Police bomb squads want a robot that goes up to a suspect package so that nobody has to. I visited one squad, and it speaks for several. They need a six-wheeled bomb disposal robot with a slewing arm and a gripping claw, driven by radio. We expect to build 30 a year.

**Work**
- Lift 30 kg straight ahead, at 1.9 m or more from the arm's slewing axis.
- Grip objects up to 180 mm wide.
- Drive at 4 km/h, and turn on the spot on dry tarmac.
- Clear 120 mm of rubble. With one front wheel on a 100 mm kerb, the other must stay on the road.
- Refuse any arm movement that would tip it over.
- Show the operator the way ahead, the way back and the claw.
- If the radio drops out or someone hits the stop button, every axis holds still, loaded or not.

**Size**
- Pass a 750 mm doorway.
- Travel in a van space 2.4 m long and 1.35 m high.
- Weigh no more than 300 kg, the limit of their tail lift.

**Power and surroundings**
- 24 V on board, for a two-hour job.
- Recharge overnight from 230 V mains, with the batteries in place.
- Rain, mud, and hosing down afterwards.

**Must fit**
- Their spare wheels: four studs on a 100 mm circle.
- Their 25-way tether plug, for when radio is barred.
- Their own 2.5 kg device, carried along the arm. It has two feet, each 26 mm wide, 54 mm high and 78 mm long, 485 mm apart between centres.

The maker is a general engineering firm with sheet metal, welding, machining and assembly shops. It can call on outside foundries, forges, moulders, gear cutters, extruders, printers, coaters and electronics houses.

## Design

### What 30 kg at full reach does

I put the shoulder pin on the slewing axis, 458 mm above the ground. The upper link is 635 mm long, and elbow to grip is 1,646 mm. With the link raised 35° and the forearm 5° below level, the grip is 635·cos 35° + 1,646·cos 5° = 2,160 mm ahead.

I budget 12 kg for wrist and claw, 18.5 kg for the forearm with its equipment, and 10 kg for the upper link.

- Shoulder: (30×2.16 + 12×1.88 + 18.5×0.97 + 10×0.26)×9.81 = 1,060 Nm.
- Elbow: (30×1.64 + 12×1.36 + 18.5×0.45)×9.81 = 725 Nm.
- Tipping over the front tyres, 510 mm ahead of the axis: 30×9.81×1.65 = 486 Nm from the load alone.

### Three choices that set the layout

| Choice | Taken | Alternative | Why it loses |
|---|---|---|---|
| Chassis | Hull with the middle wheels; each end pair on a subframe that rolls ±12° | One stiff frame | With a wheel on a 100 mm kerb it stands on three tyres of six |
| Arm drive | Two screw jacks | Gearmotor in the shoulder | It must hold 1,060 Nm; a jack's screw needs 16 Nm for 8.1 kN |
| Batteries | Two 22 kg lead-acid, behind the rear axle | Light lithium pack in the hull | The lead-acid pair gives 44×9.81×1.115 = 481 Nm against tipping; a light pack in the hull gives far less |

The tyres stand 568 mm apart between centres, so 12° of roll allows 568·sin 12° = 118 mm between the two wheels of an end pair. Rubber buffers end the roll. The price is side stability: the hull stands on a diamond of the two middle tyres and the two roll pivots.

### Two jacks that share the arm

Both jacks stand on the turntable, 165 mm behind and ahead of the shoulder. The rear one holds the elbow pin. The front one meets the forearm 240 mm beyond the elbow. Each can run from 530 to 790 mm between pins; the rear one is stopped at 776 mm. The upper link's beams stand wide at the foot to straddle the jacks, and close in at the elbow.

At full reach the front jack has a lever of 138 mm about the elbow and pushes 725/0.138 = 5.3 kN. It also lifts about the shoulder with 434 Nm. The rear jack pulls the rest on a 77 mm lever: (1,060 − 434)/0.077 = 8.1 kN. I estimate 9.8 kN in the worst pose.

The rod's weakest section is its thread relief, 28 mm over a 25.4 mm bore: 14.4 kN/109 mm² = 132 MPa at the current limit.

The forearm is 63.5 mm square tube with a 4 mm wall. It is weakest at the front jack's pin, where the underside is open and the sides are bored: about 590 Nm/7.4 cm³ = 80 MPa in S355.

### Each axis, need against supply

| Axis | Needs | Drive gives | Carried by |
|---|---|---|---|
| Wheel | 61 Nm to turn on the spot (estimate) | 0.955×75×0.9 = 64 Nm | Two 6205 bearings, 25 mm axle |
| Turret | 92 Nm on a 5° cross slope, 52 Nm to start in 1 s | 0.318×240×0.5×5×0.95 = 181 Nm | 300 mm slewing ring |
| Jacks | 9.8 kN (estimate) | 10.5 kN | Thrust bearings, 16 and 25 mm pins |
| Wrist pitch | (30×0.401 + 12×0.13)×9.81 = 133 Nm | 0.223×256×0.75×4×0.95 = 163 Nm | Two 6004 bearings |
| Wrist roll | 29 Nm with 30 kg held 100 mm off axis | 32 Nm | Two 6908 bearings |
| Claw | 294 N | 612 N at the current limit and a friction of 0.7 | Needle thrust bearing |

The claw's nut pushes each crank with up to 2.4 kN on a 24 mm arm. The pad force is lowest with the claw shut: 2,400×24×cos 31°/113 = 437 N. Parallel links keep the pads facing each other, and 62° of swing opens them 2×113×sin 62° = 200 mm.

### Pieces for thirty robots a year

This volume doesn't carry moulds or casting patterns, so shapes come from sheet, tube and bar. Holes that must line up are finished after welding.

| Family | Material | Process | What it asks of the shape |
|---|---|---|---|
| Hull, subframes, battery tray, turntable | Steel S235, S355 | Laser, fold, weld | U-shaped pans with flat sides; ring seat faced last |
| Deck | Aluminium 6061 | Laser, mill | Flat plate with bored motor pilots |
| Upper link, forearm | Steel S235, S355 | Saw, mill, weld | Stock tube; welded eyes and bosses |
| Gears, pins, wrist spindle | Steel 42CrMo4 | Turn; hob and harden the gears | Teeth clear of hubs |
| Axles | Steel C45 | Turn, mill | Steps falling to both ends |
| Arm and pivot bushes, claw nut, thrust block | Phosphor bronze | Turn or mill | Bush bores reamed in pairs |
| Wrist housings, control boxes | Aluminium 6061 | Mill | Bearing seats and dowels in one set-up |
| Hubs, jack ends, claw base and fingers | Aluminium 7075 | Turn, mill | Open pockets |
| Jack tubes and rods | Aluminium 6061, stainless 304 | Turn from tube | Threads at both ends |
| Battery cover | Aluminium 5052 | Laser, fold, weld | Open at the back, to slide out |

Motors, bearings, lead screws, wheels, cameras, radios, switches, connectors and batteries are bought.

### Power that fails to a standstill

Two 12 V, 70 Ah batteries in series feed a key isolator and a contactor. One stop loop runs through the charger, the stop button and the radio receiver's watchdog. It alone feeds the contactor's coil and eleven brakes: six wheels, two jacks, turret, wrist pitch and wrist roll. Opening it drops the contactor out and closes every brake. The claw has no brake; its screw, at an efficiency of 0.29, can't be driven back by the grip.

Cables cross each roll joint in a free bow between subframe lid and hull; the battery's own cables hang between isolator and hull. A slip ring under the turret carries the arm's supply and signals. The wrist's cable runs up the left beam, over the elbow and inside the forearm.

### Building it and getting back in

1. Weld and paint the frames, then fit wheel motors and axles.
2. Fit hull electrics, and pin the subframes to the hull.
3. Build deck, slewing ring and turret drive aside, then bolt them on. Fit the wheels, then the turntable.
4. Pin on link, jacks and forearm. Push the finished wrist into the forearm; two M10 screws hold it.
5. Fit battery tray, radios and cables; connect the batteries last.

A belly hatch opens the hull at both ends of the camera control box, without lifting the arm off. The battery cover slides out once the receiver's plugs are pulled.

### Check against the brief

| Target | Verdict |
|---|---|
| 30 kg ahead | To be tested: jacks at an estimated 9.8 of 10.5 kN |
| Reach 1.9 m | Met: 2.16 m |
| Grip 180 mm | Met: 200 mm |
| 4 km/h | Met: 60 rpm on 390 mm tyres is 4.4 km/h |
| Turn on the spot | To be tested: about 5% torque in hand |
| 120 mm clearance | Met: 140 mm under the hatch's screw heads |
| Front wheel on a 100 mm kerb | To be tested: 118 mm with the hull level, but the middle tyres lift about 25 mm and the hull can lean asin(25/284) = 5° towards the kerb. With the end pair's 10.1° that asks for 15° of roll, and the buffers stop it at 12°: the load left on the road wheel must be worked out before release |
| Refuse to tip | Missed so far: sensors are fitted, but the control software that works out the tipping moment from them and stops the arm is still to be written, then tested |
| Views ahead, back and of the claw | Missed so far: four cameras and a video transmitter are fitted, but the operator's console isn't in the model; its screen, video receiver and controls are still to be designed |
| Hold on stop | To be tested under load |
| 750 mm doorway | Met: 672 mm over the tyres |
| Van space 2.4 × 1.35 m | Met: 2.12 m long and 1.20 m high, arm folded |
| 300 kg | To be weighed: I estimate about 260 kg, over my 230 kg budget |
| 24 V, two hours | To be tested: 70 Ah allows less than 35 A on average, as lead-acid gives less at a fast discharge |
| Overnight charge | To be tested: 7 h at 10 A, plus the final stage |
| Rain and hosing | To be tested |
| Wheels, tether, device | Wheels met: four studs on 100 mm. Tether open: a 25-way socket is fitted, but the squads must still tell us their plug's make and pin-out. Device missed so far: the two bridges stand 485 mm apart, but their slots are 26 mm wide, with no play for 26 mm feet, and must be milled wider |

Weak spots I accept:

- To the side the load falls fast: 4 kg at 1.3 m abeam, and beyond 1.5 m even the empty arm is barred.
- The jacks couple the joints. With the arm folded, the elbow runs only from 37° to 104°.
- Wrist roll can't turn 30 kg held more than about 110 mm off its axis.

One I don't accept: a kerb under a middle wheel can lift an end pair, and the hull then leans and could tip with the arm out. With a middle wheel on a 100 mm kerb it leans asin(100/568) = 10.1° sideways and asin(50/510) = 5.6° fore or aft, together 11.6°. With 5° more for the slope, I set the limit at 17°: the control must keep the wheels still until the arm and its load are drawn in far enough to stand with the hull that far out of level. Before any robot goes out to a squad, that must be written into the control software, then tested on a kerb.

design.py (build123d, millimetres) builds the pieces and their assembly, and ends with product, the parts list, where each made piece names the folder of its shop programs. Its other words: bodies: what moves as one, the first standing still; joins: how the copies of a body hold; joints: a tree, each at 0 in the pose drawn; flexible: thin and springy; stops: copies that meet at the end of a range; loops: pins that close a linkage; couples: gears, screws, belts and cables; rolls: how it runs on the floor; cables: drawn only; order: each copy with the way it comes from, and how far; show: about six seconds of the product at work; along: threaded on before the wire is fixed; prop: only held or worked on; yearly: how many are made in a year; spec: the ratings, loads, sizes and flows of such a product; drives: what moves each axis; tools: tool points with their payload; tolerances: datums, sizes and fits that matter, by piece. Part 1 of 6:

FILE: design.py
"""Six-wheeled bomb disposal robot with a turret, a two-link arm on screw jacks, a wrist and a claw.

x is the robot's right, y is forward, and the origin lies on the ground under the middle axle.
"""
from collections import defaultdict
from contextlib import contextmanager
from math import acos, atan2, cos, degrees, hypot, pi, radians, sin, tan

from build123d import *


# Stock thicknesses
SHEET_2, SHEET_2_7, SHEET_3, SHEET_3_4 = 1.9, 2.66, 3.04, 3.42
PLATE_5, PLATE_6, PLATE_8, PLATE_10, PLATE_13, PLATE_19 = 4.76, 6.35, 7.94, 9.53, 12.7, 19.05
FLAT_BAR = 9.525
EDGE_BREAK = 0.3  # on cut edges that a hand meets

# Metric threads and fits
PITCH = {3: 0.5, 4: 0.7, 5: 0.8, 6: 1.0, 8: 1.25, 10: 1.5, 12: 1.75, 16: 2.0}
CLEAR = {3: 3.4, 4: 4.5, 5: 5.5, 6: 6.6, 8: 9.0, 10: 11.0}
FINE_PITCH = 1.5
DOWEL_HOLE, LINK_HOLE = 7.98, 8.03  # reamed to grip, and to run on, a dowel of 8 m6
RUN, SLIP, SEAT = 0.06, 0.04, 0.01  # on the shaft: running, sliding on, under a bearing
PRESS_STRAIN, BUSH_CLOSES = 0.0024, 0.04  # a press fit's share of its diameter, and what a bush's bore loses by it
CLINCH = {4: (5.4, 7.9, 2), 6: (8.7, 11, 4)}  # hole, body and height of the self-clinching nuts

# Wheels: 3.50-8 tractor tyres on 8 inch rims, four M10 on 100
TYRE_R, TYRE_W, CARCASS_R, LUGS = 195, 104, 180, 15
RIM_D, BEAD_D, RIM_W, RIM_T = 218, 202, 76, 2
STUD_CIRCLE, HUB_PILOT = 100, 58
AXLE_PITCH = 510

# Hull and subframes
HALF_WIDTH, HULL_LENGTH, FLOOR_Z, DECK_Z = 178, 404, 149, 378
INSIDE = HALF_WIDTH - PLATE_5
HULL_TOP = DECK_Z - PLATE_10
HULL_LEDGE, TUB_LEDGE = 19.05, 15.875
DECK_SCREW_X, DECK_SCREW_Y = INSIDE - HULL_LEDGE / 2, (-174, -58, 58, 174)
SPINE_W, SPINE_H, SPINE_REAR, SPINE_NOSE = 89, 60, -416, 458
TUB_FROM, TUB_TO, LID_Z = 260, 565, 262
TUB_LENGTH, TUB_MID, TUB_TOP = TUB_TO - TUB_FROM, (TUB_FROM + TUB_TO) / 2, LID_Z - SHEET_3_4
LID_SCREW_X, LID_SCREW_Y = INSIDE - TUB_LEDGE / 2, (-139.5, -46.5, 46.5, 139.5)
PIVOT_Z, PIVOT_D, ROLL_LIMIT = 305, 25, 12
BARREL_FROM, BARREL_LENGTH, BARREL_D, BARREL_BORE = 278, 120, 44, 32
BUSH_FLANGE, PIVOT_BUSH_LENGTH, END_PLAY = 2, 28, 0.5
BULKHEAD_IN = BARREL_FROM - BUSH_FLANGE - END_PLAY
BULKHEAD_OUT = BARREL_FROM + BARREL_LENGTH + BUSH_FLANGE + END_PLAY + PLATE_13
PIVOT_SCREW_X, BUFFER_X, BUFFER_H = 21, 80, 15
BUFFER_Y = BULKHEAD_OUT - PLATE_13 / 2
KEEL_FROM, KEEL_TO = BARREL_FROM + 6, BARREL_FROM + BARREL_LENGTH - 6
ENTRY, GROMMET_HOLE, GROMMET_LIP, NOSE_CABLE_Z = (48, 28), 22, 2.5, 349  # each opening passes its cables' plugs
LOOP_X, LOOP_Y, LOOP_Z = -78, 376, 348  # cables rise from each lid at y, and bend into the hull at z
MAINS_X, MAINS_Z = -141, 340  # the battery's cables hang between isolator and hull
CROSSINGS = {"front": {"left motor": (-11, 9), "charger": (0, 7), "right motor": (11, 9)},
             "rear": {"left motor": (-11, 9), "command": (0, 9), "right motor": (11, 9)},
             "mains": {"charger": (-16, 7), "minus": (-3, 12), "plus": (13, 12)}}  # x in its entry and diameter of each cable
DRAIN_HOLE, HULL_DRAINS, TUB_DRAINS, TILT_SENSOR_AT = 8, ((-88, -184), (130, 184)), ((76, -135), (-30, 135)), (-130, 172)
VENT_HOLE, VENT_Y, VENT_Z = 10, 175, 352
NOSE_CAMERA_Y, NOSE_SCREW_X = 444, 12
UNIT_SCREW = 20  # half the distance between the screws of the small bought units
CONTACTOR_AT, TRANSFORMER_AT, INLET_AT, BREAKERS_AT = (44, -157), (0, 420), (-62, 525), (-34, -157)
BREAKER_BOX, CONTACTOR, CONTACTOR_STUD = (72, 60, 76), (64, 60, 54), (12, 16)
LID_GROMMET_AT, LID_GROMMET_HOLE = (124, -346), 30
PAN_EARTH, LID_EARTH = (48, 335), (-28, 478)
HATCH, HATCH_Y, HATCH_LAP, HATCH_WEB = (150, 278), 45, 20, (3, 92)  # the belly's opening, and the web across it that carries the camera box
HATCH_GASKET, HATCH_GASKET_SQUEEZED = 1.5, 1.2
HATCH_SCREWS = [(side * (HATCH[0] + HATCH_LAP) / 2, y) for side in (-1, 1) for y in (-105, 105)]

# Axle cartridge, measured outward from the hull's side
AXLE_D, WHEEL_BEARING = 25, (25, 52, 15)
HOUSING_SPIGOT, HOUSING_CIRCLE, HOUSING_FLANGE = 60, 78, 10
INNER_BEARING_AT, OUTER_BEARING_AT, COLLAR_AT, HUB_AT, HUB_NUT_AT, RIM_AT = -1.5, 37, 52, 63, 94, 104
AXLE_KEYS, AXLE_KEY, GEARBOX_BACK, HUB_FLANGE = (-40, 78), (8, 7, 28), -84, 15
AXLE_SEAL, SEAL_AT, BEARING_SHOULDER, HUB_GRIP, AXLE_END = (40, 52, 7), COLLAR_AT + 3, 31, 0.02, 116.5
WHEEL_AT = RIM_AT + 2

# Rear carrier
TRAY_W, TRAY_REAR, TRAY_FRONT, TRAY_TOP, REAR_PLATE_TOP = 390, -748, -445, 384, 507
TRAY_Z = LID_Z + PLATE_13
TRAY_FLOOR = TRAY_Z + SHEET_2_7
COVER_W, COVER_REAR, COVER_FRONT, COVER_TOP = 382, -744.5, -448.5, 510
COVER_FOOT = TRAY_TOP - 20
POST_W, POST_H, POST_FLANGE, POST_FEET = 82, 358, 68, (TRAY_Z, 403)
POST_X, POST_SCREWS, ANTENNA_Y = (TRAY_W - POST_W) / 2, (22, 84), 35
STAY_X, STAY_W = 183.4, 32
LATCH_Y, LATCH_Z, LATCH_SCREWS, LATCH_HOOK = -712, 340, (0, 12), 57
BATTERY, BATTERY_Y, BATTERY_GAP, BATTERY_PLAY, TIE_ROD_Y = (168, 260, 210), -605, 16, 2.5, 70
POLE, POLE_Y, BOOT, BOOT_LENGTH, FUSE_LENGTH = (16, 14), 105, (30, 18), 40, 75
RECEIVER_AT, REAR_CAMERA_AT, THIRD_ANTENNA_AT = (10, -692), (-80, -600), (-158, -520)
STOP_AT, SOCKET_AT = (-682, 455), (-620, 455)  # on the left side
ISOLATOR_AT, ISOLATOR_H, ISOLATOR_STUDS = (-150, 335), 36, ((-14, 18), (14, -18))  # on the tray's front
LEAD_Z, TERMINAL_Y = 496, 14
TOP_GROMMET, TRANSMITTER_Z = (-30, -545), 245

# Turret
TABLE_D, TABLE_Z, SKIRT_H, SKIRT_ARC = 372, 424, 25, 359.8
TABLE_UNDER = TABLE_Z - PLATE_10
TABLE_SEAT, TABLE_SEAT_D = TABLE_Z - 9, (206, 258)
RING_D, RING_BORE, RING_OUTER_CIRCLE, RING_INNER_CIRCLE, CABLE_HOLE = 300, 210, 280, 230, 60
DECK_DOWEL_ANGLE, DOWEL_SLOT = 15, (11, 8.05)  # the slot points at the other dowel, and takes up 1.5 each way in their distance
MODULE, BACKLASH, TURRET_BACKLASH = 1.5, 0.1, 0.3
PINION_TEETH, TURRET_TEETH, PITCH_TEETH, ROLL_TEETH = 19, 95, 76, 52
PINION_W, PINION_SEAT, MOTOR_JOURNAL, MOTOR_PILOT, SHAFT_REACH = 20, 16, 20, 32, 26.5
SPLINES, SPLINE_MINOR, SPLINE_MAJOR, SPLINE_W, SPLINE_CORNER = 6, 13, 16, 3.5, 0.5  # ISO 14, 6 x 13 x 16: 100 MPa on the flanks at 60 Nm
SPLINE_GROOVE = 3.56  # in the hubs, high in the standard's H11; the ground bore centres them
TURRET_CENTRES = MODULE * (PINION_TEETH + TURRET_TEETH) / 2
TURRET_GEAR_Z, GEAR_PILOT, GEAR_CIRCLE, TURRET_MOTOR_CIRCLE = DECK_Z + 4, 70, 90, 56
GEAR_COLLAR, TRUNK = 4, {"link": (-10, 18, 7), "minus": (0, 21, 8), "plus": (11, 18, 8)}  # x, y and diameter of the turret's cables
COLLECTOR, COLLECTOR_FLANGE, COLLECTOR_BOLTS, COLLECTOR_Z = (79, 95), (84, 5), 70, HULL_TOP - SPINE_H - PLATE_5  # the turret's slip ring
ROTOR_NECK, ROTOR_PIN, ROTOR_PIN_Z = (44, 24), 6, 15
DRIVE_TUBE_D, DRIVE_TUBE_BORE, DRIVE_TUBE_HEAD, DRIVE_TUBE_PLAY, DRIVE_SLOT = 56, 52, (404, 419), 0.15, (8, 14)
CHEEK_X, LUG_X, LUG_R = 120, 12.2, 15
RIB_X, RIB_H, RIB_HEEL, RIB_TOE = 55, 20, -6, 108

# Arm
SHOULDER_Z, LINK_LENGTH, FOREARM_LENGTH = 458, 635, 1245
LINK_ANGLE, ELBOW_ANGLE, ELBOW_LIMITS = 123, 55, (36, 140)
BEAM_W, BEAM_H, BEAM_WALL, TUBE_CORNER = 25.4, 63.5, 2.4, 4
FOOT_X, HEAD_X, KNEE, EYE_REACH = 145.3, 52.3, 277, 63
CRANK = degrees(atan2(FOOT_X - HEAD_X, LINK_LENGTH - EYE_REACH - KNEE))
SLANT_LENGTH = hypot(FOOT_X - HEAD_X, LINK_LENGTH - EYE_REACH - KNEE)
CROSS_PLATE_FROM, CROSS_PLATE_TO, CROSS_PLATE_Z = 262, 490, TUBE_CORNER + 2 - BEAM_H / 2
ARM_PIN, BOSS_D, BOSS_BORE, BOSS_LENGTH, KEEPER_R = 25, 44, 32, 17, 19.5
BOOM, BOOM_WALL, BOOM_CORNER, BOOM_REAR, BOOM_END = 63.5, 4, 7, -50, 1122
JACK_PIN_AT, SPIGOT_SCREW_AT, SPIGOT_HALF = 240, 1040, BOOM / 2 - BOOM_WALL - 0.25
SPIGOT_BEVEL, SPIGOT_LEAD_IN = 3.5, 1.5  # clears inside corners up to R6
EYE_SEAT, EYE_PLAY = 32, 1
ELBOW_SWITCH_Y, SWITCH_SCREWS, OUTLET_AT = (54, -44), (8, 15), (140, 8)  # on the forearm's left side
JACK_SLOT, JACK_WINDOWS = 42, ((BOOM_REAR - 20, 60), (JACK_PIN_AT - 84, JACK_PIN_AT + 84))  # the jacks enter from below
CABLE_SLOT, CABLE_WINDOW, WINDOW_CORNER = 22, (340, 410), 8  # the wrist's cable enters from above
SADDLES = {"Rear saddle": (247, 120, (-42, 42), (-12, 38)), "Front saddle": (750, 80, (0,), (0,))}  # middle, length, screws, pillars
SADDLE_PLAY, WELD_NUT = 0.25, (12, 9)
TOOL_HOLES = ((339, 0), (409, -8), (650, 12), (878, 14), (990, -21), (1006, -8))
TOOL_SCREW_AT = 445
RAIL_FROM, RAIL_TO, RAIL_W, RAIL_Z = 105, 790, 50.8, 57
RAIL_TOP = RAIL_Z + FLAT_BAR
BRIDGES, BRIDGE_H, BRIDGE_SLOT, BRIDGE_SCREW_X = (265, 750), 60, (26, 54), 19
BRIDGE_LENGTH, BRIDGE_NIP = 78, 0.5
SIGHT_AT, RISER_H, SIGHT_KNOB, SIGHT_PLUG = 148, 50, (28, 22), (-62, 52)
SIGHT_SPIGOT = (16, 38)
GUARD, GUARD_AT, TIE_AT, TIE_HOLE = (48, 100, 23), 66, (87, 9), 5

# Screw jacks, measured along each from its foot pin
JACK_FOOT_Y, JACK_SHUT, JACK_STROKE, FOOT_PIN = 165, 530, 260, 16
LOAD_PIN_HEAD, FLAG_T, FLAG_SCREW = (22, 16), 3, (0, -20)
JACK_TUBE_D, JACK_TUBE_BORE, JACK_TUBE_FROM, JACK_TUBE_TO, ROD_D = 63.5, 50.8, 80, 412, 31.75
JACK_GEARBOX, JACK_BOLTS, MOTOR_OFFSET, CROWN_WHEEL, JACK_PLUG_Y = (22, 72), 54, 10, 62, 30
ROD_BORE, FOOT_BUSH, EYE_BUSH = 25.4, 20, 29
TUBE_THREAD, ROD_THREAD, SCREW_D, SCREW_LEAD = 54, 30, 24, 5  # the tubes' fine threads engage five pitches, at under 35 MPa
THRUST_BEARING, THRUST_AT, NUT_AT, NUT_LENGTH, EYE_DROP, EYE_W = (17, 30, 9), (81, 95), 106, 40, 42, 38
NUT_NOSE, MAGNET_AT = (38, 12), NUT_AT + 16
SWITCH_LEAD, COUPLER_AT = (20, 47), 162
ROD_LENGTH = JACK_SHUT - EYE_DROP - NUT_AT - NUT_LENGTH
EYE_SPACER = (BOOM - EYE_W) / 2 - BOOM_WALL - EYE_PLAY

# Wrist, measured from the pitch axis
TONGUE_GROOVE = (16, 18, -60)  # width, depth and end of the cable's way
PITCH_CENTRES, PINION_BEARING = MODULE * (PINION_TEETH + PITCH_TEETH) / 2, 240
ROLL_CENTRES = MODULE * ROLL_TEETH
PITCH_BEARING, ROLL_BEARING = (20, 42, 12), (40, 62, 12)
WRIST_HALF, WRIST_TOP, WRIST_FROM, WRIST_TO = 36, 41, 38, 90
SPINDLE_SHOULDER, HOUSING_SHOULDER, ROLL_CASE_HALF = 46, 57, 49
CASE_DEPTH, CASE_POCKET, MOTOR_RECESS, CHEEK_T = 36, 21, 7, 15
CHEEK_SCREWS, CHEEK_DOWELS = [[(y, side * (WRIST_TOP - 8)) for side in (1, -1)] for y in (64, 80)]
CASE_OUTLINE = [(WRIST_TO, -WRIST_TOP), (WRIST_TO, WRIST_TOP), (48, 66, 20), (-70, 66, 38), (-70, -96, 33), (5, -96, 30)]
CASE_SCREWS = ((10, -74), (48, -52), (44, 54), (-48, 50))
WRIST_MOTOR_CIRCLE, PITCH_GEAR_CIRCLE, PITCH_GEAR_HUB, PITCH_GEAR_W = 43, 46, 5.75, 18
PITCH_MOTOR_D, PITCH_MOTOR_CIRCLE = 60, 47
ROLL_FLOOR, ROLL_CASE_DEPTH, ROLL_GEAR_FROM, ROLL_GEAR_TO, SPINDLE_FACE, CLAW_AT = 7, 21, 98, 109.5, 116, 156
ROLL_BEARINGS_AT, SPINDLE_BORE, SLIP_RING_AT, SLIP_RING_SIZE = (46, WRIST_TO - ROLL_BEARING[2]), 33, 49, (22, 19)
ROLL_CASE_SCREWS = [(x, y) for x in (-12, 12) for y in (-35, 35)]
ROLL_COVER_SCREWS = [(x, y) for x in (-ROLL_CENTRES - 39, 39) for y in (-39, 39)]
JUNCTION_X, JUNCTION_W, JUNCTION_Y, JUNCTION_Z = WRIST_HALF + CASE_DEPTH, 88, (-49, 78), (-27, 30)
JUNCTION_SCREWS, CLAW_CAMERA_Y = (-30, 34), 30
HOOD_W, HOOD_H, HOOD_WALL, HOOD_Y = 88.9, 101.6, 3.18, (-52, 84)
HOOD_X = JUNCTION_X + 0.3 + HOOD_W / 2
HOOD_VENTS, HOOD_VENT_HOLE = ((27, -16), (62, -16)), 3

# Claw, measured from its motor's face
CRANK_PIVOT, IDLER_PIVOT, CLAW_LINK, KNOB_ARM, KNOB_D = (42, 49), (22, 83), 113, 24, 12
CLAW_SWING, CLAW_ANGLE, CLAW_GAP = 62, 40, 16.2
CLAW_LINK_T = CLAW_GAP - 0.3  # cranks and links are faced on both sides
CLAW_FLANGE, CLAW_TONGUE, CLAW_BORE, PALM_AT, PALM = 8, 23, 17, 75, (24, 12)
NEEDLE_BEARING, NEEDLE_WASHER, CLAW_SCREW_END = (6, 14, 2.3), 2, PALM_AT + PALM[1] + 0.15
CLAW_SHAFT, CLAW_SOCKET_END, CLAW_RUN_OUT, CLAW_KEY, CLAW_KEY_AT = 9, 16, 14, (3, 3, 12), 8
CLAW_KEY_FLOOR, CLAW_KEYWAY = CLAW_SHAFT / 2 - 1.8, CLAW_SHAFT / 2 + 1.4  # DIN 6885
CLAW_SCREWS, CLAW_PLATE_SCREWS, CLAW_MOTOR_SCREW = [(x, y) for x in (-14, 14) for y in (-20, 20)], [(x, y) for x in (-30, 30) for y in (-19, 14)], 13
CLAW_NECK, CLAW_CORE, CLAW_WING, CLAW_DOWELS = CLAW_AT - SPINDLE_FACE, (20, 25), 39, ((-30, -3), (30, -3))
FINGER_LENGTH, FINGER_H, FORK_ROOT = 115, 32, 12
PAD_FROM, PAD_TO, PAD_T, PAD_SUNK, NUT_BUFFER = 30, 109, 4, 2, 1.5

# Control boxes
BOX, BOX_FLOOR, BOARD_Z, BOARD = (160, 116, 47), 5, 11, (124, 96, 1.6)
GASKET, GASKET_SQUEEZED, LID_STOP = 3, 2, 8
BOX_LID_SCREWS = [(x, y) for x in (-73, 73) for y in (-51, 51)]
BOARD_SCREWS = [(x, y) for x in (-51, 51) for y in (-33, 33)]
BOX_MOUNTS, PLUG_Z, PLUG_LENGTH, LARGE_PLUG_LENGTH = ((66, -11), (66, 11)), 32, 30, 50
PORTS = [(-1, -39, 16), (-1, -14.5, 20), (-1, 14.5, 20), (-1, 39, 16), *[(1, y, 16) for y in (-34.5, -11.5, 11.5, 34.5)]]  # end, place and fine thread
POLES, LARGE_PLUGS = ("plus", "minus"), {"wrist": "17-way connector", "command": "17-way connector", "key": "6-way connector", "shoulder jack": "Jack connector"}
BOARD_PADS = {  # what each port carries, and where it is wired to the board
    "Drive board": {"first motor": (-28, -41), "plus": (-55, -7), "minus": (-55, 7), "second motor": (-28, 41),
                    "bus in": (28, -41), "third motor": (56, 0), "spare": None, "bus out": (28, 41)},
    "Arm board": {"forearm": (-36, -42), "wrist": (-56, -8), "shoulder jack": (-28, 41), "load pin": (-54, 42),
                  "plus": (42, -41), "minus": (28, -41), "link": (57, 0), "elbow jack": (28, 41)},
    "Camera board": {"link": (-56, -8), "command": (-28, -42), "key": (-4, 41), "supply": (-28, 41),
                     "turret": (28, -41), "nose camera": (56, -8), "tilt sensor": (56, 12), "bus": (34, 41)}}
SIGNAL_PLUGS = {  # where the thin cores of a motor's cable go
    "first motor": (-3, -43), "second motor": (-3, 43), "third motor": (46, -43), "shoulder jack": (-4.5, 36), "elbow jack": (4.5, 36), "turret": (-1, -43),
    "wrist": (0, -43)}
LOOP_PLUGS = {"command": (17, 41), "turret": (40, 26)}  # where the cores of the stop button and of the turret's brake go
SUPPLY_WIRES, MOTOR_WIRES = (5.8, 14), (3.2, 8.8)  # hole and pitch, for 16 and 4 mm2
DRIVE_BOX_Z, TURRET_BOX_AT, CAMERA_BOX_Y = 297, (-56, 539), 55

UP, DOWN, RIGHT, LEFT, AHEAD, ASTERN = (0, 0, 1), (0, 0, -1), (1, 0, 0), (-1, 0, 0), (0, 1, 0), (0, -1, 0)
SIDES = (-1, 1)
STANDING = (Align.CENTER, Align.CENTER, Align.MIN)


# ---------------------------------------------------------------- Sketches and features

def at(point, z=UP, x=None):
    """A place whose own z axis points along z."""
    x = x or (AHEAD if abs(z[0]) > 0.9 else RIGHT)
    return Location(Plane(origin=point, x_dir=x, z_dir=z))


def pressed(d):
    return round(d * (1 + PRESS_STRAIN), 2)


def polar(radius, angle, centre=(0, 0)):
    return centre[0] + radius * cos(radians(angle)), centre[1] + radius * sin(radians(angle))


def bolt_circle(d, count, start=0, centre=(0, 0)):
    return [polar(d / 2, start + k * 360 / count, centre) for k in range(count)]


def outline(corners, plane=Plane.XY):
    """A sketch through corners (u, v) or (u, v, radius)."""
    points = [c[:2] for c in corners]
    if sum(a[0] * b[1] - b[0] * a[1] for a, b in zip(points, points[1:] + points[:1])) < 0:
        points.reverse()
    with BuildSketch(plane) as sketch:
        Polygon(*points, align=None)
        for u, v, radius in (c for c in corners if len(c) == 3):
            fillet(sketch.vertices().sort_by_distance((u, v, 0))[0], radius)
    return sketch.sketch


def half_section(steps):
    """The sketch of a turned piece, through corners (diameter, z) or (diameter, z, chamfer)."""
    corners = [Vector(s[0] / 2, s[1]) for s in steps]
    points = []
    for k, (step, here) in enumerate(zip(steps, corners)):
        neighbours = corners[k - 1], corners[(k + 1) % len(corners)]
        points += [here + (n - here).normalized() * step[2] for n in neighbours] if len(step) == 3 else [here]
    return outline([(p.X, p.Y) for p in points], Plane.XZ)


def ring_section(bore, outside, z0, z1, edge=0.3):
    return half_section([(bore, z0, edge), (outside, z0, edge), (outside, z1, edge), (bore, z1, edge)])


def channel(width, height, t, plane):
    """A sheet bent to a U with an inside radius of t; its back lies on v = 0, and a negative height hangs down."""
    w, inner = width / 2, t if height > 0 else -t
    return outline([(-w, height), (-w, 0, 2 * t), (w, 0, 2 * t), (w, height),
                    (w - t, height), (w - t, inner, t), (t - w, inner, t), (t - w, height)], plane)


def box_tube(width, height, wall, plane=Plane.XY, corner=TUBE_CORNER):
    with BuildSketch(plane) as sketch:
        RectangleRounded(width, height, corner)
        RectangleRounded(width - 2 * wall, height - 2 * wall, corner - wall, mode=Mode.SUBTRACT)
    return sketch.sketch


def spline_corners(play=0):
    """The outline of a straight-sided spline with rounded tips: a hub's, or a shaft's with its play off flanks and tips."""
    half, tip = (SPLINE_W - play if play else SPLINE_GROOVE) / 2, SPLINE_MAJOR / 2 - 5 * play
    root = ((SPLINE_MINOR / 2 - play) ** 2 - half ** 2) ** 0.5
    tooth = [(root, -half), (tip, -half, SPLINE_CORNER), (tip, half, SPLINE_CORNER), (root, half)]
    return [(*polar(hypot(u, v), degrees(atan2(v, u)) + k * 360 / SPLINES), *radius) for k in range(SPLINES) for u, v, *radius in tooth]


def involute_teeth(count, z, backlash=BACKLASH):
    """A 20 degree spur gear with a tooth on +x."""
    pitch_r, pressure = MODULE * count / 2, radians(20)
    base, root, tip = pitch_r * cos(pressure), pitch_r - 1.25 * MODULE, pitch_r + MODULE
    start = max(base, root)

    def half_angle(r):
        roll = acos(min(base / r, 1))
        return degrees((pi * MODULE / 2 - backlash) / (2 * pitch_r) + tan(pressure) - pressure - tan(roll) + roll)

    edges = []
    for middle in (k * 360 / count for k in range(count)):
        for side in SIDES:
            edges.append(Edge.make_three_point_arc(*[polar(r, middle + side * half_angle(r)) for r in (start, (start + tip) / 2, tip)]))
            if start > root:
                edges.append(Edge.make_line(*[polar(r, middle + side * half_angle(r)) for r in (root, start)]))
        edges.append(Edge.make_three_point_arc(*[polar(tip, middle + s * half_angle(tip)) for s in (-1, 0, 1)]))
        edges.append(Edge.make_line(polar(root, middle + half_angle(root)), polar(root, middle + 360 / count - half_angle(root))))
    with BuildSketch(Plane.XY.offset(z)) as sketch:
        make_face(edges)
    return sketch.sketch


def block(xs, ys, zs, radius=0, mode=Mode.ADD):
    """A block between two values on each axis, with rounded upright edges."""
    corners = [(xs[i], ys[j], radius)[:3 if radius else 2] for i, j in ((0, 0), (1, 0), (1, 1), (0, 1))]
    extrude(outline(corners, Plane.XY.offset(zs[0])), zs[1] - zs[0], mode=mode)


def boss(plane, spots, d, height, mode=Mode.ADD):
    """Cylinders that stand on a plane."""
    with Locations(plane), Locations(*spots):
        Cylinder(d / 2, height, align=STANDING, mode=mode)


def drill(plane, spots, d, depth, lead_in=0):
    """Holes that go down into a plane."""
    boss(plane.offset(-depth), spots, d, depth, Mode.SUBTRACT)
    if lead_in:
        with Locations(plane.offset(-lead_in)), Locations(*spots):
            Cone(d / 2, d / 2 + lead_in, lead_in, align=STANDING, mode=Mode.SUBTRACT)


def tap(plane, spots, d, depth):
    """Blind threads, each with its tapping hole three pitches deeper."""
    drill(plane, spots, round(d - PITCH[d] + 0.01, 1), depth + 3 * PITCH[d])
    drill(plane, spots, d, depth)


def counterbore(plane, spots, d, depth, sunk):
    drill(plane, spots, CLEAR[d], depth)
    drill(plane, spots, {3: 6, 4: 8, 5: 9.5, 6: 11, 8: 14}[d], sunk)


def countersink(plane, spots, d, depth):
    drill(plane, spots, CLEAR[d], depth, lead_in=(2.24 * d - CLEAR[d]) / 2)


def keyseat(z, width, length, floor):
    """The seat of a DIN 6885 A key on the +x side of a shaft along z."""
    with BuildSketch(Plane.YZ.offset(floor)) as seat, Locations((0, z)):
        SlotOverall(length, width, rotation=90)
    extrude(seat.sketch, width, mode=Mode.SUBTRACT)


def keyway(width, reach, zs):
    block((0, reach), (-width / 2, width / 2), zs, mode=Mode.SUBTRACT)


def top(z):
    return Plane.XY.offset(z)


def bottom(z):
    """Seen from below: v runs along -y."""
    return Plane(origin=(0, 0, z), x_dir=RIGHT, z_dir=DOWN)


def right(x):
    return Plane.YZ.offset(x)


def left(x):
    """Seen from the left: u runs along y, v along -z."""
    return Plane(origin=(x, 0, 0), x_dir=AHEAD, z_dir=LEFT)


def rear(y):
    return Plane.XZ.offset(-y)


def front(y):
    """Seen from the front: u runs along x, v along -z."""
    return Plane(origin=(0, y, 0), x_dir=RIGHT, z_dir=AHEAD)


def other_half(corners):
    return [(c[0], -c[1], *c[2:]) for c in corners[::-1]]


def flipped(spots):
    return [(u, -v) for u, v in spots]


CENTRE = [(0, 0)]
UNIT_SCREWS = [(-UNIT_SCREW, 0), (UNIT_SCREW, 0)]
COLLECTOR_SCREWS = [(x * COLLECTOR_BOLTS / 2, y * COLLECTOR_BOLTS / 2) for x in SIDES for y in SIDES]
CAMERA_BOX_SCREWS = [(v, CAMERA_BOX_Y + u) for u, v in BOX_MOUNTS]
HOUSING_SCREWS = bolt_circle(HOUSING_CIRCLE, 4, 45)
WHEEL_STUDS = bolt_circle(STUD_CIRCLE, 4, 45)
TABLE_SCREWS = [spot for k in (-3, -2, -1, 1, 2, 3) for spot in bolt_circle(RING_INNER_CIRCLE, 2, 24 * k)]  # each head is 8 clear of the welded plates
DECK_DOWELS, TABLE_DOWELS, GEAR_DOWELS = bolt_circle(RING_OUTER_CIRCLE, 2, DECK_DOWEL_ANGLE), bolt_circle(RING_INNER_CIRCLE, 2, 36), bolt_circle(GEAR_CIRCLE, 2, 120)
ELBOW_SWITCHES = [(y, (side * BEAM_H / 2 - y * sin(radians(limit))) / cos(radians(limit)))
                  for y, limit, side in zip(ELBOW_SWITCH_Y, ELBOW_LIMITS, (1, -1))]  # the left beam's edge reaches one at each limit
JACK_SCREWS = [(x * JACK_BOLTS / 2, y * JACK_BOLTS / 2) for x in SIDES for y in SIDES]
CABLE_CLIPS = [polar(s, 90 - CRANK, (-104, KNEE)) for s in (70, 130)]
PITCH_PINION_AT = polar(PITCH_CENTRES, PINION_BEARING)
PITCH_GEAR_SCREWS, PITCH_GEAR_DOWELS = bolt_circle(PITCH_GEAR_CIRCLE, 4, 45), bolt_circle(PITCH_GEAR_CIRCLE, 2)


def unit_screws(*centres):
    return [(u + du, v) for u, v in centres for du, _ in UNIT_SCREWS]


# ---------------------------------------------------------------- Hull and subframes

def entry_slots(plane, spots, depth):
    with BuildSketch(plane) as slots, Locations(*spots):
        SlotOverall(*ENTRY)
    extrude(slots.sketch, -depth, mode=Mode.SUBTRACT)


def hatch_openings(middle, thickness):
    for ys in ((-HATCH[1] / 2, HATCH_WEB[0]), (HATCH_WEB[1], HATCH[1] / 2)):
        block((-HATCH[0] / 2, HATCH[0] / 2), [middle + y for y in ys], (0, thickness), 15, Mode.SUBTRACT)


def make_hull_pan():
    height, tongue = HULL_TOP - FLOOR_Z, SPINE_W / 2 - SHEET_3_4 - 0.2
    with BuildPart() as part:
        extrude(channel(HULL_LENGTH, height, SHEET_2_7, Plane.YZ), INSIDE, both=True)
        # Two slots in each end wall take the backbone
        slot, floor, crown = SPINE_W / 2 + 0.2, height - SPINE_H, height - SHEET_3_4 - 0.2
        extrude(outline([(-slot, height), (-slot, floor), (-tongue, floor), (-tongue, crown, 4), (tongue, crown, 4),
                         (tongue, floor), (slot, floor), (slot, height)], Plane.XZ), HULL_LENGTH, both=True, mode=Mode.SUBTRACT)
        entry_slots(rear(-HULL_LENGTH / 2), [(LOOP_X, LOOP_Z - FLOOR_Z)], HULL_LENGTH)
        entry_slots(rear(-HULL_LENGTH / 2), [(MAINS_X, MAINS_Z - FLOOR_Z)], SHEET_2_7)
        drill(rear(0), [(0, NOSE_CABLE_Z - FLOOR_Z)], GROMMET_HOLE, HULL_LENGTH)
        drill(top(SHEET_2_7), unit_screws(BREAKERS_AT, CONTACTOR_AT, TILT_SENSOR_AT) + CAMERA_BOX_SCREWS, CLEAR[5], SHEET_2_7)
        drill(top(SHEET_2_7), HULL_DRAINS, DRAIN_HOLE, SHEET_2_7)
        hatch_openings(HATCH_Y, SHEET_2_7)
        drill(top(SHEET_2_7), [(x, HATCH_Y + y) for x, y in HATCH_SCREWS], CLINCH[6][0], SHEET_2_7)
    return part.part


def hatch_plate(thickness):
    x, y = HATCH[0] / 2 + HATCH_LAP, HATCH[1] / 2 + HATCH_LAP / 2
    block((-x, x), (-y, y), (0, thickness), 12)
    drill(top(thickness), HATCH_SCREWS, CLEAR[6], thickness)
    drill(top(thickness), [(x, y - HATCH_Y) for x, y in CAMERA_BOX_SCREWS], 12, thickness)  # room for their heads


def make_belly_hatch():
    """Carries nothing, and opens the hull at both ends of the camera box without lifting the arm off"""
    with BuildPart() as part:
        hatch_plate(PLATE_5)
    return part.part


def make_hatch_gasket():
    with BuildPart() as part:
        hatch_plate(HATCH_GASKET)
        hatch_openings(0, HATCH_GASKET)
    return part.part


def side_wall(y0, y1, z1):
    """A side wall about its axle, with the seat of the bearing housing."""
    z0, corner = FLOOR_Z - TYRE_R, 2 * SHEET_2_7
    extrude(outline([(y0, z0, corner), (y1, z0, corner), (y1, z1 - TYRE_R), (y0, z1 - TYRE_R)]), PLATE_5)
    drill(top(PLATE_5), CENTRE, HOUSING_SPIGOT + 0.3, PLATE_5)
    drill(top(PLATE_5), HOUSING_SCREWS, CLEAR[8], PLATE_5)


def make_hull_side():
    with BuildPart() as part:
        side_wall(-HULL_LENGTH / 2, HULL_LENGTH / 2, HULL_TOP)
        drill(top(PLATE_5), [(u, DRIVE_BOX_Z + v - TYRE_R) for u, v in BOX_MOUNTS], CLEAR[5], PLATE_5)
        drill(top(PLATE_5), [(s * VENT_Y, VENT_Z - TYRE_R) for s in SIDES], VENT_HOLE, PLATE_5)
    return part.part


def make_hull_ledge():
    """Welded from below, so that the deck lies flat on it"""
    half = HULL_LENGTH / 2 - SHEET_2_7 - 0.3
    with BuildPart() as part:
        block((-HULL_LEDGE / 2, HULL_LEDGE / 2), (-half, half), (-FLAT_BAR, 0))
        drill(top(0), [(0, y) for y in DECK_SCREW_Y], 8, FLAT_BAR)
    return part.part


def make_backbone():
    with BuildPart() as part:
        extrude(channel(SPINE_W, -SPINE_H, SHEET_3_4, rear(SPINE_NOSE)), SPINE_NOSE - SPINE_REAR)
        drill(top(0), CENTRE, CABLE_HOLE + 2, SHEET_3_4)
        drill(top(0), bolt_circle(RING_OUTER_CIRCLE, 2, 90), 12, SHEET_3_4)  # room for two of the ring's screws
        drill(top(0), [(s * NOSE_SCREW_X, NOSE_CAMERA_Y) for s in SIDES], CLEAR[4], SHEET_3_4)
    return part.part


def make_slip_ring_plate():
    """Closes the backbone under its cable hole, and carries the turret's slip ring"""
    x, y = SPINE_W / 2 + 5, COLLECTOR_FLANGE[0] / 2 + 3
    with BuildPart() as part:
        block((-x, x), (-y, y), (0, PLATE_5), 4)
        drill(top(PLATE_5), CENTRE, CABLE_HOLE + 4, PLATE_5)
        drill(top(PLATE_5), COLLECTOR_SCREWS, 5, PLATE_5)
    return part.part


def bulkhead(lower_corners):
    """A plate across the backbone, about the pivot pin."""
    half, crown = SPINE_W / 2 - SHEET_3_4 - 0.1, HULL_TOP - SHEET_3_4 - PIVOT_Z
    extrude(outline([(half, crown, 4), (-half, crown, 4), *lower_corners(half)]), PLATE_13)
    drill(top(PLATE_13), CENTRE, PIVOT_D, PLATE_13, lead_in=0.5)
    drill(top(PLATE_13), [(0, NOSE_CABLE_Z - PIVOT_Z)], GROMMET_HOLE, PLATE_13)


def make_inner_bulkhead():
    with BuildPart() as part:
        bulkhead(lambda half: [(-half, -28, 25), (half, -28, 25)])
    return part.part


def make_stop_bulkhead():
    """Its wings meet the subframe's buffers at the end of the roll."""
    tip, shoulder = BUFFER_X + 20, HULL_TOP - SPINE_H - PIVOT_Z - 0.2
    keel = -(PIVOT_Z - LID_Z - BUFFER_H) / cos(radians(ROLL_LIMIT))
    wing = keel + tip * tan(radians(ROLL_LIMIT))
    with BuildPart() as part:
        bulkhead(lambda half: [(-half, shoulder), (-tip, shoulder, 3), (-tip, wing, 3), (0, keel, 20),
                               (tip, wing, 3), (tip, shoulder, 3), (half, shoulder)])
        drill(top(PLATE_13), [(s * PIVOT_SCREW_X, 0) for s in SIDES], 6, PLATE_13)
    return part.part


def make_deck():
    """One of the slewing ring's dowels goes into a reamed hole, the other into a slot"""
    face = top(PLATE_10)
    with BuildPart() as part:
        block((-HALF_WIDTH, HALF_WIDTH), (-HULL_LENGTH / 2, HULL_LENGTH / 2), (0, PLATE_10), 3)
        drill(face, CENTRE, CABLE_HOLE, PLATE_10)
        drill(face, [(s * DECK_SCREW_X, y) for s in SIDES for y in DECK_SCREW_Y], CLEAR[8], PLATE_10)
        drill(face, bolt_circle(RING_OUTER_CIRCLE, 12), 8, PLATE_10)
        drill(face, DECK_DOWELS[:1], LINK_HOLE, PLATE_10)
        with BuildSketch(face), Locations(DECK_DOWELS[1]):
            SlotOverall(*DOWEL_SLOT, rotation=DECK_DOWEL_ANGLE)
        extrude(amount=-PLATE_10, mode=Mode.SUBTRACT)
        for centre in bolt_circle(2 * TURRET_CENTRES, 2):
            drill(face, [centre], MOTOR_PILOT, PLATE_10)
            countersink(face, bolt_circle(TURRET_MOTOR_CIRCLE, 4, 45, centre), 6, PLATE_10)
    return part.part


def make_deck_lug():
    with BuildPart() as part:
        extrude(outline([(-42, 0), (42, 0), (40, 17, 5), (-34, 17, 5)]), PLATE_10)
    return part.part


CHARGER_HOLES = [*unit_screws(TRANSFORMER_AT), PAN_EARTH]


def make_tub_pan():
    with BuildPart() as part:
        extrude(channel(TUB_LENGTH, TUB_TOP - FLOOR_Z, SHEET_2_7, Plane.YZ), INSIDE, both=True)
        drill(top(SHEET_2_7), TUB_DRAINS, DRAIN_HOLE, SHEET_2_7)
        drill(top(SHEET_2_7), [(x, y - TUB_MID) for x, y in CHARGER_HOLES], CLEAR[5], SHEET_2_7)
    return part.part


def make_tub_side():
    with BuildPart() as part:
        side_wall(TUB_FROM - AXLE_PITCH, TUB_TO - AXLE_PITCH, TUB_TOP)
    return part.part


def make_tub_ledge():
    half = TUB_LENGTH / 2 - SHEET_2_7 - 0.3
    with BuildPart() as part:
        block((-TUB_LEDGE / 2, TUB_LEDGE / 2), (-half, half), (-FLAT_BAR, 0))
        drill(top(0), [(0, y) for y in LID_SCREW_Y], 6, FLAT_BAR)
    return part.part


def tub_lid(entry_x, *holes):
    slot = PLATE_10 / 2 + 0.1
    with BuildPart() as part:
        block((-HALF_WIDTH, HALF_WIDTH), (-TUB_LENGTH / 2, TUB_LENGTH / 2), (0, SHEET_3_4), 3)
        block((-slot, slot), (KEEL_FROM - TUB_MID - 0.1, KEEL_TO - TUB_MID + 0.1), (0, SHEET_3_4), mode=Mode.SUBTRACT)
        drill(top(SHEET_3_4), [(s * LID_SCREW_X, y) for s in SIDES for y in LID_SCREW_Y], CLEAR[6], SHEET_3_4)
        drill(top(SHEET_3_4), [(s * BUFFER_X, BUFFER_Y - TUB_MID) for s in SIDES], CLEAR[6], SHEET_3_4)
        entry_slots(top(SHEET_3_4), [(entry_x, LOOP_Y - TUB_MID)], SHEET_3_4)
        for spots, d in holes:
            drill(top(SHEET_3_4), [(x, y - TUB_MID) for x, y in spots], d, SHEET_3_4)
    return part.part


def make_front_lid():
    return tub_lid(LOOP_X, ([*unit_screws(INLET_AT), LID_EARTH], CLEAR[5]), ([INLET_AT], 14))


def make_rear_lid():
    """Drawn as the front one lies; it is fitted turned half round."""
    return tub_lid(-LOOP_X, ([(-LID_GROMMET_AT[0], -LID_GROMMET_AT[1])], LID_GROMMET_HOLE))


def make_keel():
    """Runs under the lid, and stands up through it to carry the barrel"""
    end, y0, y1, crown = TUB_LENGTH / 2 - 6, KEEL_FROM - TUB_MID, KEEL_TO - TUB_MID, PIVOT_Z - BARREL_D / 2 - TUB_TOP
    with BuildPart() as part:
        extrude(outline([(-end, 0), (-end, -14, 4), (y1 - 40, -30, 20), (y1 + 50, -30, 20), (end, -14, 4), (end, 0),
                         (y1, 0), (y1, crown), (y0, crown), (y0, 0)]), PLATE_10)
    return part.part


def make_barrel():
    with BuildPart() as part:
        revolve(ring_section(BARREL_BORE, BARREL_D, 0, BARREL_LENGTH, 0.8), Axis.Z)
    return part.part


def flanged_bush(bore, seat, flange, length):
    """The flange stands on z = 0, and the shank points down; each pair is reamed in line in its weldment."""
    with BuildPart() as part:
        revolve(half_section([(bore, -length, 0.5), (pressed(seat), -length, 0.5), (pressed(seat), 0), (flange, 0),
                              (flange, BUSH_FLANGE, 0.3), (bore, BUSH_FLANGE, 0.5)]), Axis.Z)
    return part.part


def make_pivot_bush():
    return flanged_bush(PIVOT_D, BARREL_BORE, 41, PIVOT_BUSH_LENGTH)


def make_pivot_pin():
    length = BULKHEAD_OUT - BULKHEAD_IN + PLATE_13 + 1
    with BuildPart() as part:
        revolve(half_section([(0, -length), (PIVOT_D - RUN, -length, 1), (PIVOT_D - RUN, 0), (54, 0), (54, 6, 0.5), (0, 6)]), Axis.Z)
        drill(top(6), [(s * PIVOT_SCREW_X, 0) for s in SIDES], CLEAR[6], 6)
    return part.part


# ---------------------------------------------------------------- Axles

def make_bearing_housing():
    inner, seat, end = 0.3 - PLATE_5, WHEEL_BEARING[1] - SEAT, SEAL_AT + AXLE_SEAL[2]
    with BuildPart() as part:
        revolve(half_section([(seat, inner, 0.6), (HOUSING_SPIGOT, inner, 0.6), (HOUSING_SPIGOT, 0), (92, 0), (92, HOUSING_FLANGE, 0.5),
                              (63, HOUSING_FLANGE), (63, end, 1), (AXLE_SEAL[1], end, 0.8), (AXLE_SEAL[1], SEAL_AT),
                              (47, SEAL_AT), (47, COLLAR_AT), (seat, COLLAR_AT)]), Axis.Z)
        drill(top(HOUSING_FLANGE), HOUSING_SCREWS, CLEAR[8], HOUSING_FLANGE)
    return part.part


def threaded_end(d, z, length, relief, groove=(2, 6)):
    """Corners of a thread that stands on a shoulder at z, behind a relief groove."""
    start, end = z + groove[0], z + groove[1]
    washer_seat = [(d, z), (d, start)] if groove[0] else []
    return [*washer_seat, (relief, start), (relief, end), (d, end), (d, z + length, 0.6 * PITCH[d]), (0, z + length)]


def make_axle():
    """The nut draws the hub onto the collar with 40 kN, or 65 MPa; a skid turn adds or takes 29 MPa, and the face's friction carries the drive."""
    inner, shoulder, collar, seat = GEARBOX_BACK + 1, HUB_NUT_AT - 1, AXLE_SEAL[0], AXLE_D + HUB_GRIP
    with BuildPart() as part:
        revolve(half_section([(0, inner), (AXLE_D - SLIP, inner, 1), (AXLE_D - SLIP, INNER_BEARING_AT), (AXLE_D + SEAT, INNER_BEARING_AT + 1),
                              (AXLE_D + SEAT, COLLAR_AT), (BEARING_SHOULDER, COLLAR_AT), (BEARING_SHOULDER, COLLAR_AT + 1), (collar, COLLAR_AT + 1),
                              (collar, HUB_AT, 0.6), (seat, HUB_AT), (seat, shoulder, 0.8), *threaded_end(16, shoulder, AXLE_END - shoulder, 13)]), Axis.Z)
        for z in AXLE_KEYS:
            keyseat(z, AXLE_KEY[0], AXLE_KEY[2], AXLE_D / 2 - 4)
        tap(bottom(inner), CENTRE, 10, 20)
    return part.part


def spacer(bore, outside, length):
    with BuildPart() as part:
        revolve(ring_section(bore, outside, 0, length), Axis.Z)
    return part.part


def make_inner_spacer():
    return spacer(AXLE_D + 0.3, BEARING_SHOULDER, OUTER_BEARING_AT - INNER_BEARING_AT - WHEEL_BEARING[2])


def make_outer_spacer():
    return spacer(45, WHEEL_BEARING[1] - 0.3, OUTER_BEARING_AT - INNER_BEARING_AT - WHEEL_BEARING[2])


def make_hub():
    back, nose = RIM_AT - HUB_FLANGE, RIM_AT + 12
    with BuildPart() as part:
        revolve(half_section([(AXLE_D, HUB_AT, 0.6), (46, HUB_AT, 1), (46, back - 8), (56, back), (120, back, 0.5), (120, RIM_AT, 0.5),
                              (HUB_PILOT - 0.2, RIM_AT), (HUB_PILOT - 0.2, nose, 1), (42, nose, 0.5), (42, HUB_NUT_AT), (AXLE_D, HUB_NUT_AT)]), Axis.Z)
        keyway(AXLE_KEY[0], AXLE_D / 2 + 3.3, (HUB_AT, HUB_NUT_AT))
        drill(top(RIM_AT), WHEEL_STUDS, 10, HUB_FLANGE)
    return part.part


# ---------------------------------------------------------------- Rear carrier, about the middle of the batteries

TRAY_SCREWS = [(s * LID_SCREW_X, -TUB_MID - y - BATTERY_Y) for s in SIDES for y in LID_SCREW_Y[2:]]

TIE_RODS = [(0, s * TIE_ROD_Y) for s in SIDES]


def make_tray():
    y0, y1 = TRAY_REAR + SHEET_3 - BATTERY_Y, TRAY_FRONT - SHEET_2_7 - BATTERY_Y
    with BuildPart() as part:
        extrude(channel(TRAY_W, TRAY_TOP - TRAY_Z, SHEET_2_7, rear(y1)), y1 - y0)
        drill(top(SHEET_2_7), TRAY_SCREWS, 12, SHEET_2_7)
        drill(top(SHEET_2_7), TIE_RODS, 8, SHEET_2_7)
        drill(right(TRAY_W / 2), [(LATCH_Y - BATTERY_Y, LATCH_Z + z - TRAY_Z) for z in LATCH_SCREWS], CLINCH[4][0], TRAY_W)
    return part.part


def tray_end(height, t):
    extrude(outline([(-TRAY_W / 2, 0, 2 * SHEET_2_7), (TRAY_W / 2, 0, 2 * SHEET_2_7), (TRAY_W / 2, height, 2), (-TRAY_W / 2, height, 2)]), t)


POST_NUTS = [(s * POST_X, foot + z - TRAY_Z) for s, foot in zip(SIDES, POST_FEET) for z in POST_SCREWS]


def make_rear_plate():
    with BuildPart() as part:
        tray_end(REAR_PLATE_TOP - TRAY_Z, SHEET_3)
        drill(top(SHEET_3), POST_NUTS, CLINCH[6][0], SHEET_3)
    return part.part


def make_post_stay():
    """Stiffens the rear plate behind an antenna post"""
    foot = TRAY_FLOOR + PLATE_6
    height, knee = REAR_PLATE_TOP - 4 - foot, POST_FEET[1] + POST_SCREWS[0] - foot
    with BuildPart() as part:
        extrude(outline([(0, 0), (STAY_W, 0), (STAY_W, knee, 40), (STAY_W / 2, height, 4), (0, height)]), PLATE_5)
    return part.part


def make_tray_front():
    x, z = ISOLATOR_AT[0], ISOLATOR_AT[1] - TRAY_Z
    with BuildPart() as part:
        tray_end(TRAY_TOP - TRAY_Z, SHEET_2_7)
        drill(top(SHEET_2_7), unit_screws((x, z)), CLEAR[5], SHEET_2_7)
        drill(top(SHEET_2_7), [(x + u, z + v) for u, v in ISOLATOR_STUDS], 17, SHEET_2_7)
    return part.part


def make_tray_rail():
    with BuildPart() as part:
        block((-9.525, 9.525), (-100, TRAY_FRONT - SHEET_2_7 - BATTERY_Y), (-PLATE_13, 0))
        counterbore(top(0), [(0, y) for _, y in TRAY_SCREWS[:2]], 6, PLATE_13, 5)
    return part.part


def make_battery_frame():
    """Keeps the batteries in their places on the tray, with room for cases that are 2 oversize and swollen"""
    x, y = BATTERY[0] + BATTERY_GAP / 2 + BATTERY_PLAY, BATTERY[1] / 2 + BATTERY_PLAY
    with BuildPart() as part:
        block((-x - 8, x + 8), (TRAY_REAR + SHEET_3 - BATTERY_Y, y + 7), (0, PLATE_6), 1)
        for side in SIDES:
            block(sorted((side * x, side * (BATTERY_GAP / 2 - BATTERY_PLAY))), (-y, y), (0, PLATE_6), 5, Mode.SUBTRACT)
        drill(top(PLATE_6), TIE_RODS, 6, PLATE_6)
    return part.part


def on_cover(spots):
    return [(x, y - BATTERY_Y) for x, y in spots]


def make_battery_cover():
    """Open at the back, so that it slides out from under the antenna posts once the receiver's plugs are pulled; no battery lead passes through it."""
    y0, y1 = COVER_REAR - BATTERY_Y, COVER_FRONT - SHEET_2 - BATTERY_Y
    hook_y, hook_z = LATCH_Y - BATTERY_Y, LATCH_Z + LATCH_HOOK - COVER_TOP
    with BuildPart() as part:
        extrude(channel(COVER_W, COVER_FOOT - COVER_TOP, SHEET_2, rear(y1)), y1 - y0)
        block((-COVER_W, COVER_W), (hook_y - 8, hook_y + 8), (hook_z, hook_z + 5), mode=Mode.SUBTRACT)  # for the latches' hooks
        drill(top(0), on_cover(unit_screws(RECEIVER_AT, REAR_CAMERA_AT)), CLEAR[5], SHEET_2)
        drill(top(0), on_cover([THIRD_ANTENNA_AT]), 8.3, SHEET_2)
        drill(top(0), on_cover([TOP_GROMMET]), GROMMET_HOLE, SHEET_2)
        switches = [(y - BATTERY_Y, COVER_TOP - z) for y, z in (STOP_AT, SOCKET_AT)]
        drill(left(-COVER_W / 2), unit_screws(*switches), CLEAR[5], SHEET_2)
    return part.part


def make_cover_ledge():
    with BuildPart() as part:
        block((-PLATE_6 / 2, PLATE_6 / 2), (-132, 132), (-PLATE_6, 0))
    return part.part


def make_cover_front():
    with BuildPart() as part:
        block((-COVER_W / 2, COVER_W / 2), (COVER_FOOT - COVER_TOP, 0), (0, SHEET_2), 2 * SHEET_2)
    return part.part


def make_battery_clamp():
    """Ends 11 short of the link between the two batteries"""
    with BuildPart() as part:
        block((-22, 22), (-TIE_ROD_Y - 18, TIE_ROD_Y + 18), (0, PLATE_5), 8)
        drill(top(PLATE_5), TIE_RODS, CLEAR[6], PLATE_5)
    return part.part


def make_antenna_post():
    with BuildPart() as part:
        block((-POST_W / 2, POST_W / 2), (0, POST_H - SHEET_3), (0, PLATE_6))
        drill(top(PLATE_6), [(0, z) for z in POST_SCREWS], CLEAR[6], PLATE_6)
        drill(top(PLATE_6), unit_screws((0, TRANSMITTER_Z)), CLEAR[5], PLATE_6)
    return part.part


def make_post_flange():
    with BuildPart() as part:
        extrude(outline([(-POST_W / 2, -PLATE_6), (POST_W / 2, -PLATE_6), (POST_W / 2, POST_FLANGE, 6), (-POST_W / 2, POST_FLANGE, 6)]), SHEET_3)
        drill(top(SHEET_3), [(0, ANTENNA_Y)], 8.3, SHEET_3)
    return part.part


# ---------------------------------------------------------------- Turret

def make_turntable():
    """The seat of the slewing ring is faced after welding."""
    with BuildPart() as part:
        boss(top(0), CENTRE, TABLE_D, PLATE_10)
        with BuildSketch():
            Circle(TABLE_SEAT_D[1] / 2)
            Circle(TABLE_SEAT_D[0] / 2, mode=Mode.SUBTRACT)
        extrude(amount=TABLE_SEAT - TABLE_UNDER, mode=Mode.SUBTRACT)
        drill(top(PLATE_10), CENTRE, GEAR_PILOT + 0.3, PLATE_10)
        drill(top(PLATE_10), bolt_circle(GEAR_CIRCLE, 6, 30) + TABLE_SCREWS, CLEAR[8], PLATE_10)
        drill(top(PLATE_10), GEAR_DOWELS + TABLE_DOWELS, DOWEL_HOLE, PLATE_10)
    return part.part


def make_skirt():
    r = TABLE_D / 2
    with BuildPart() as part:
        revolve(outline([(r, 0), (r + SHEET_2_7, 0), (r + SHEET_2_7, SKIRT_H), (r, SKIRT_H)], Plane.XZ), Axis.Z, SKIRT_ARC)
    return part.part


def cheek(front_corners):
    """A cheek about the shoulder pin."""
    foot = TABLE_Z - SHOULDER_Z
    extrude(outline([(10, 104, 10), (-68, 20, 20), (-68, foot), (front_corners[0][0], foot), *front_corners]), PLATE_8)
    drill(top(PLATE_8), CENTRE, BOSS_D + 0.2, PLATE_8)


def make_right_cheek():
    with BuildPart() as part:
        cheek([(134, 56, 4), (113, 56, 4), (113, 100, 4)])
        drill(top(PLATE_8), [(TURRET_BOX_AT[0] + u, TURRET_BOX_AT[1] + v - SHOULDER_Z) for u, v in BOX_MOUNTS], CLEAR[5], PLATE_8)
        extrude(outline([(22, 92, 3), (52, 60, 3), (72, 60, 3), (72, 92, 3)]), PLATE_8, mode=Mode.SUBTRACT)  # lifting eye
    return part.part


def make_left_cheek():
    """Shorter at the front, to clear the elbow jack's motor"""
    with BuildPart() as part:
        cheek([(90, 70, 6), (76, 104, 6)])
    return part.part


def round_end(radius, reach, plane=Plane.XY):
    """The sketch of a lug: round about the origin, square at v = -reach."""
    with BuildSketch(plane) as sketch:
        Circle(radius)
        Rectangle(2 * radius, reach, align=(Align.CENTER, Align.MAX))
    return sketch.sketch


def make_jack_lug():
    """Its heel dips under the jack's foot, and carries the pull in over the slewing ring"""
    foot = TABLE_Z - SHOULDER_Z
    with BuildPart() as part:
        boss(top(0), CENTRE, 2 * LUG_R, PLATE_8)
        extrude(outline([(-LUG_R, 0), (-LUG_R, foot), (RIB_TOE, foot), (RIB_TOE, foot + 4), (62, foot + 18, 12), (26, foot + 7, 9), polar(LUG_R, 21)]), PLATE_8)
        drill(top(PLATE_8), CENTRE, FOOT_PIN, PLATE_8)
        drill(top(PLATE_8), [FLAG_SCREW], 5, PLATE_8)
    return part.part


def make_table_rib():
    """One on each side of the shoulder jack"""
    with BuildPart() as part:
        extrude(outline([(RIB_HEEL, 0), (RIB_TOE, 0), (RIB_TOE, 4), (70, RIB_H, 20), (15, RIB_H, 20), (RIB_HEEL, 6)]), PLATE_8)
    return part.part


def welded_boss(collar):
    """Its collar lies on the outside of the wall and sets its depth; its inner end is chamfered as a lead-in."""
    with BuildPart() as part:
        revolve(half_section([(BOSS_BORE, -BOSS_LENGTH, 0.6), (BOSS_D, -BOSS_LENGTH, 2), (BOSS_D, -collar), (BOSS_D + 4, -collar),
                              (BOSS_D + 4, 0, 0.6), (BOSS_BORE, 0, 0.6)]), Axis.Z)
    return part.part


def make_pivot_boss():
    return welded_boss(FOOT_X - BEAM_W / 2 - END_PLAY - BUSH_FLANGE - CHEEK_X - PLATE_8)


def make_elbow_boss():
    return welded_boss(HEAD_X - BEAM_W / 2 - END_PLAY - BUSH_FLANGE - BOOM / 2)


def make_arm_bush():
    return flanged_bush(ARM_PIN, BOSS_BORE, 41, BOSS_LENGTH)


def make_turret_gear():
    """Its collar stands above the turntable, and keeps the rain out of the cable hole."""
    hub, collar = TABLE_UNDER - TURRET_GEAR_Z, TABLE_Z + GEAR_COLLAR - TURRET_GEAR_Z
    with BuildPart() as part:
        extrude(involute_teeth(TURRET_TEETH, 0, TURRET_BACKLASH), PINION_W)
        revolve(half_section([(0, PINION_W), (108, PINION_W), (108, hub, 0.5), (GEAR_PILOT, hub), (GEAR_PILOT, collar, 1), (0, collar)]), Axis.Z)
        drill(top(collar), CENTRE, CABLE_HOLE, TABLE_Z + GEAR_COLLAR - DRIVE_TUBE_HEAD[0], lead_in=1)
        drill(top(collar), CENTRE, DRIVE_TUBE_D + 1, collar)
        tap(top(hub), bolt_circle(GEAR_CIRCLE, 6, 30), 8, 15)
        drill(top(hub), GEAR_DOWELS, LINK_HOLE, 14)
    return part.part


def make_drive_tube():
    """On a shoulder in the turret gear, it sleeves the arm's cables; either slot turns the slip ring's rotor by its one pin, and leaves it free to float"""
    foot, (neck, crown), head = COLLECTOR_Z + ROTOR_PIN_Z - 8, DRIVE_TUBE_HEAD, CABLE_HOLE - DRIVE_TUBE_PLAY
    with BuildPart() as part:
        revolve(half_section([(DRIVE_TUBE_BORE, foot), (DRIVE_TUBE_D, foot), (DRIVE_TUBE_D, neck), (head, neck, 0.5),
                              (head, crown, 0.5), (DRIVE_TUBE_BORE, crown, 1)]), Axis.Z)
        block((-DRIVE_TUBE_D, DRIVE_TUBE_D), (-DRIVE_SLOT[0] / 2, DRIVE_SLOT[0] / 2), (foot, foot + DRIVE_SLOT[1]), mode=Mode.SUBTRACT)
    return part.part
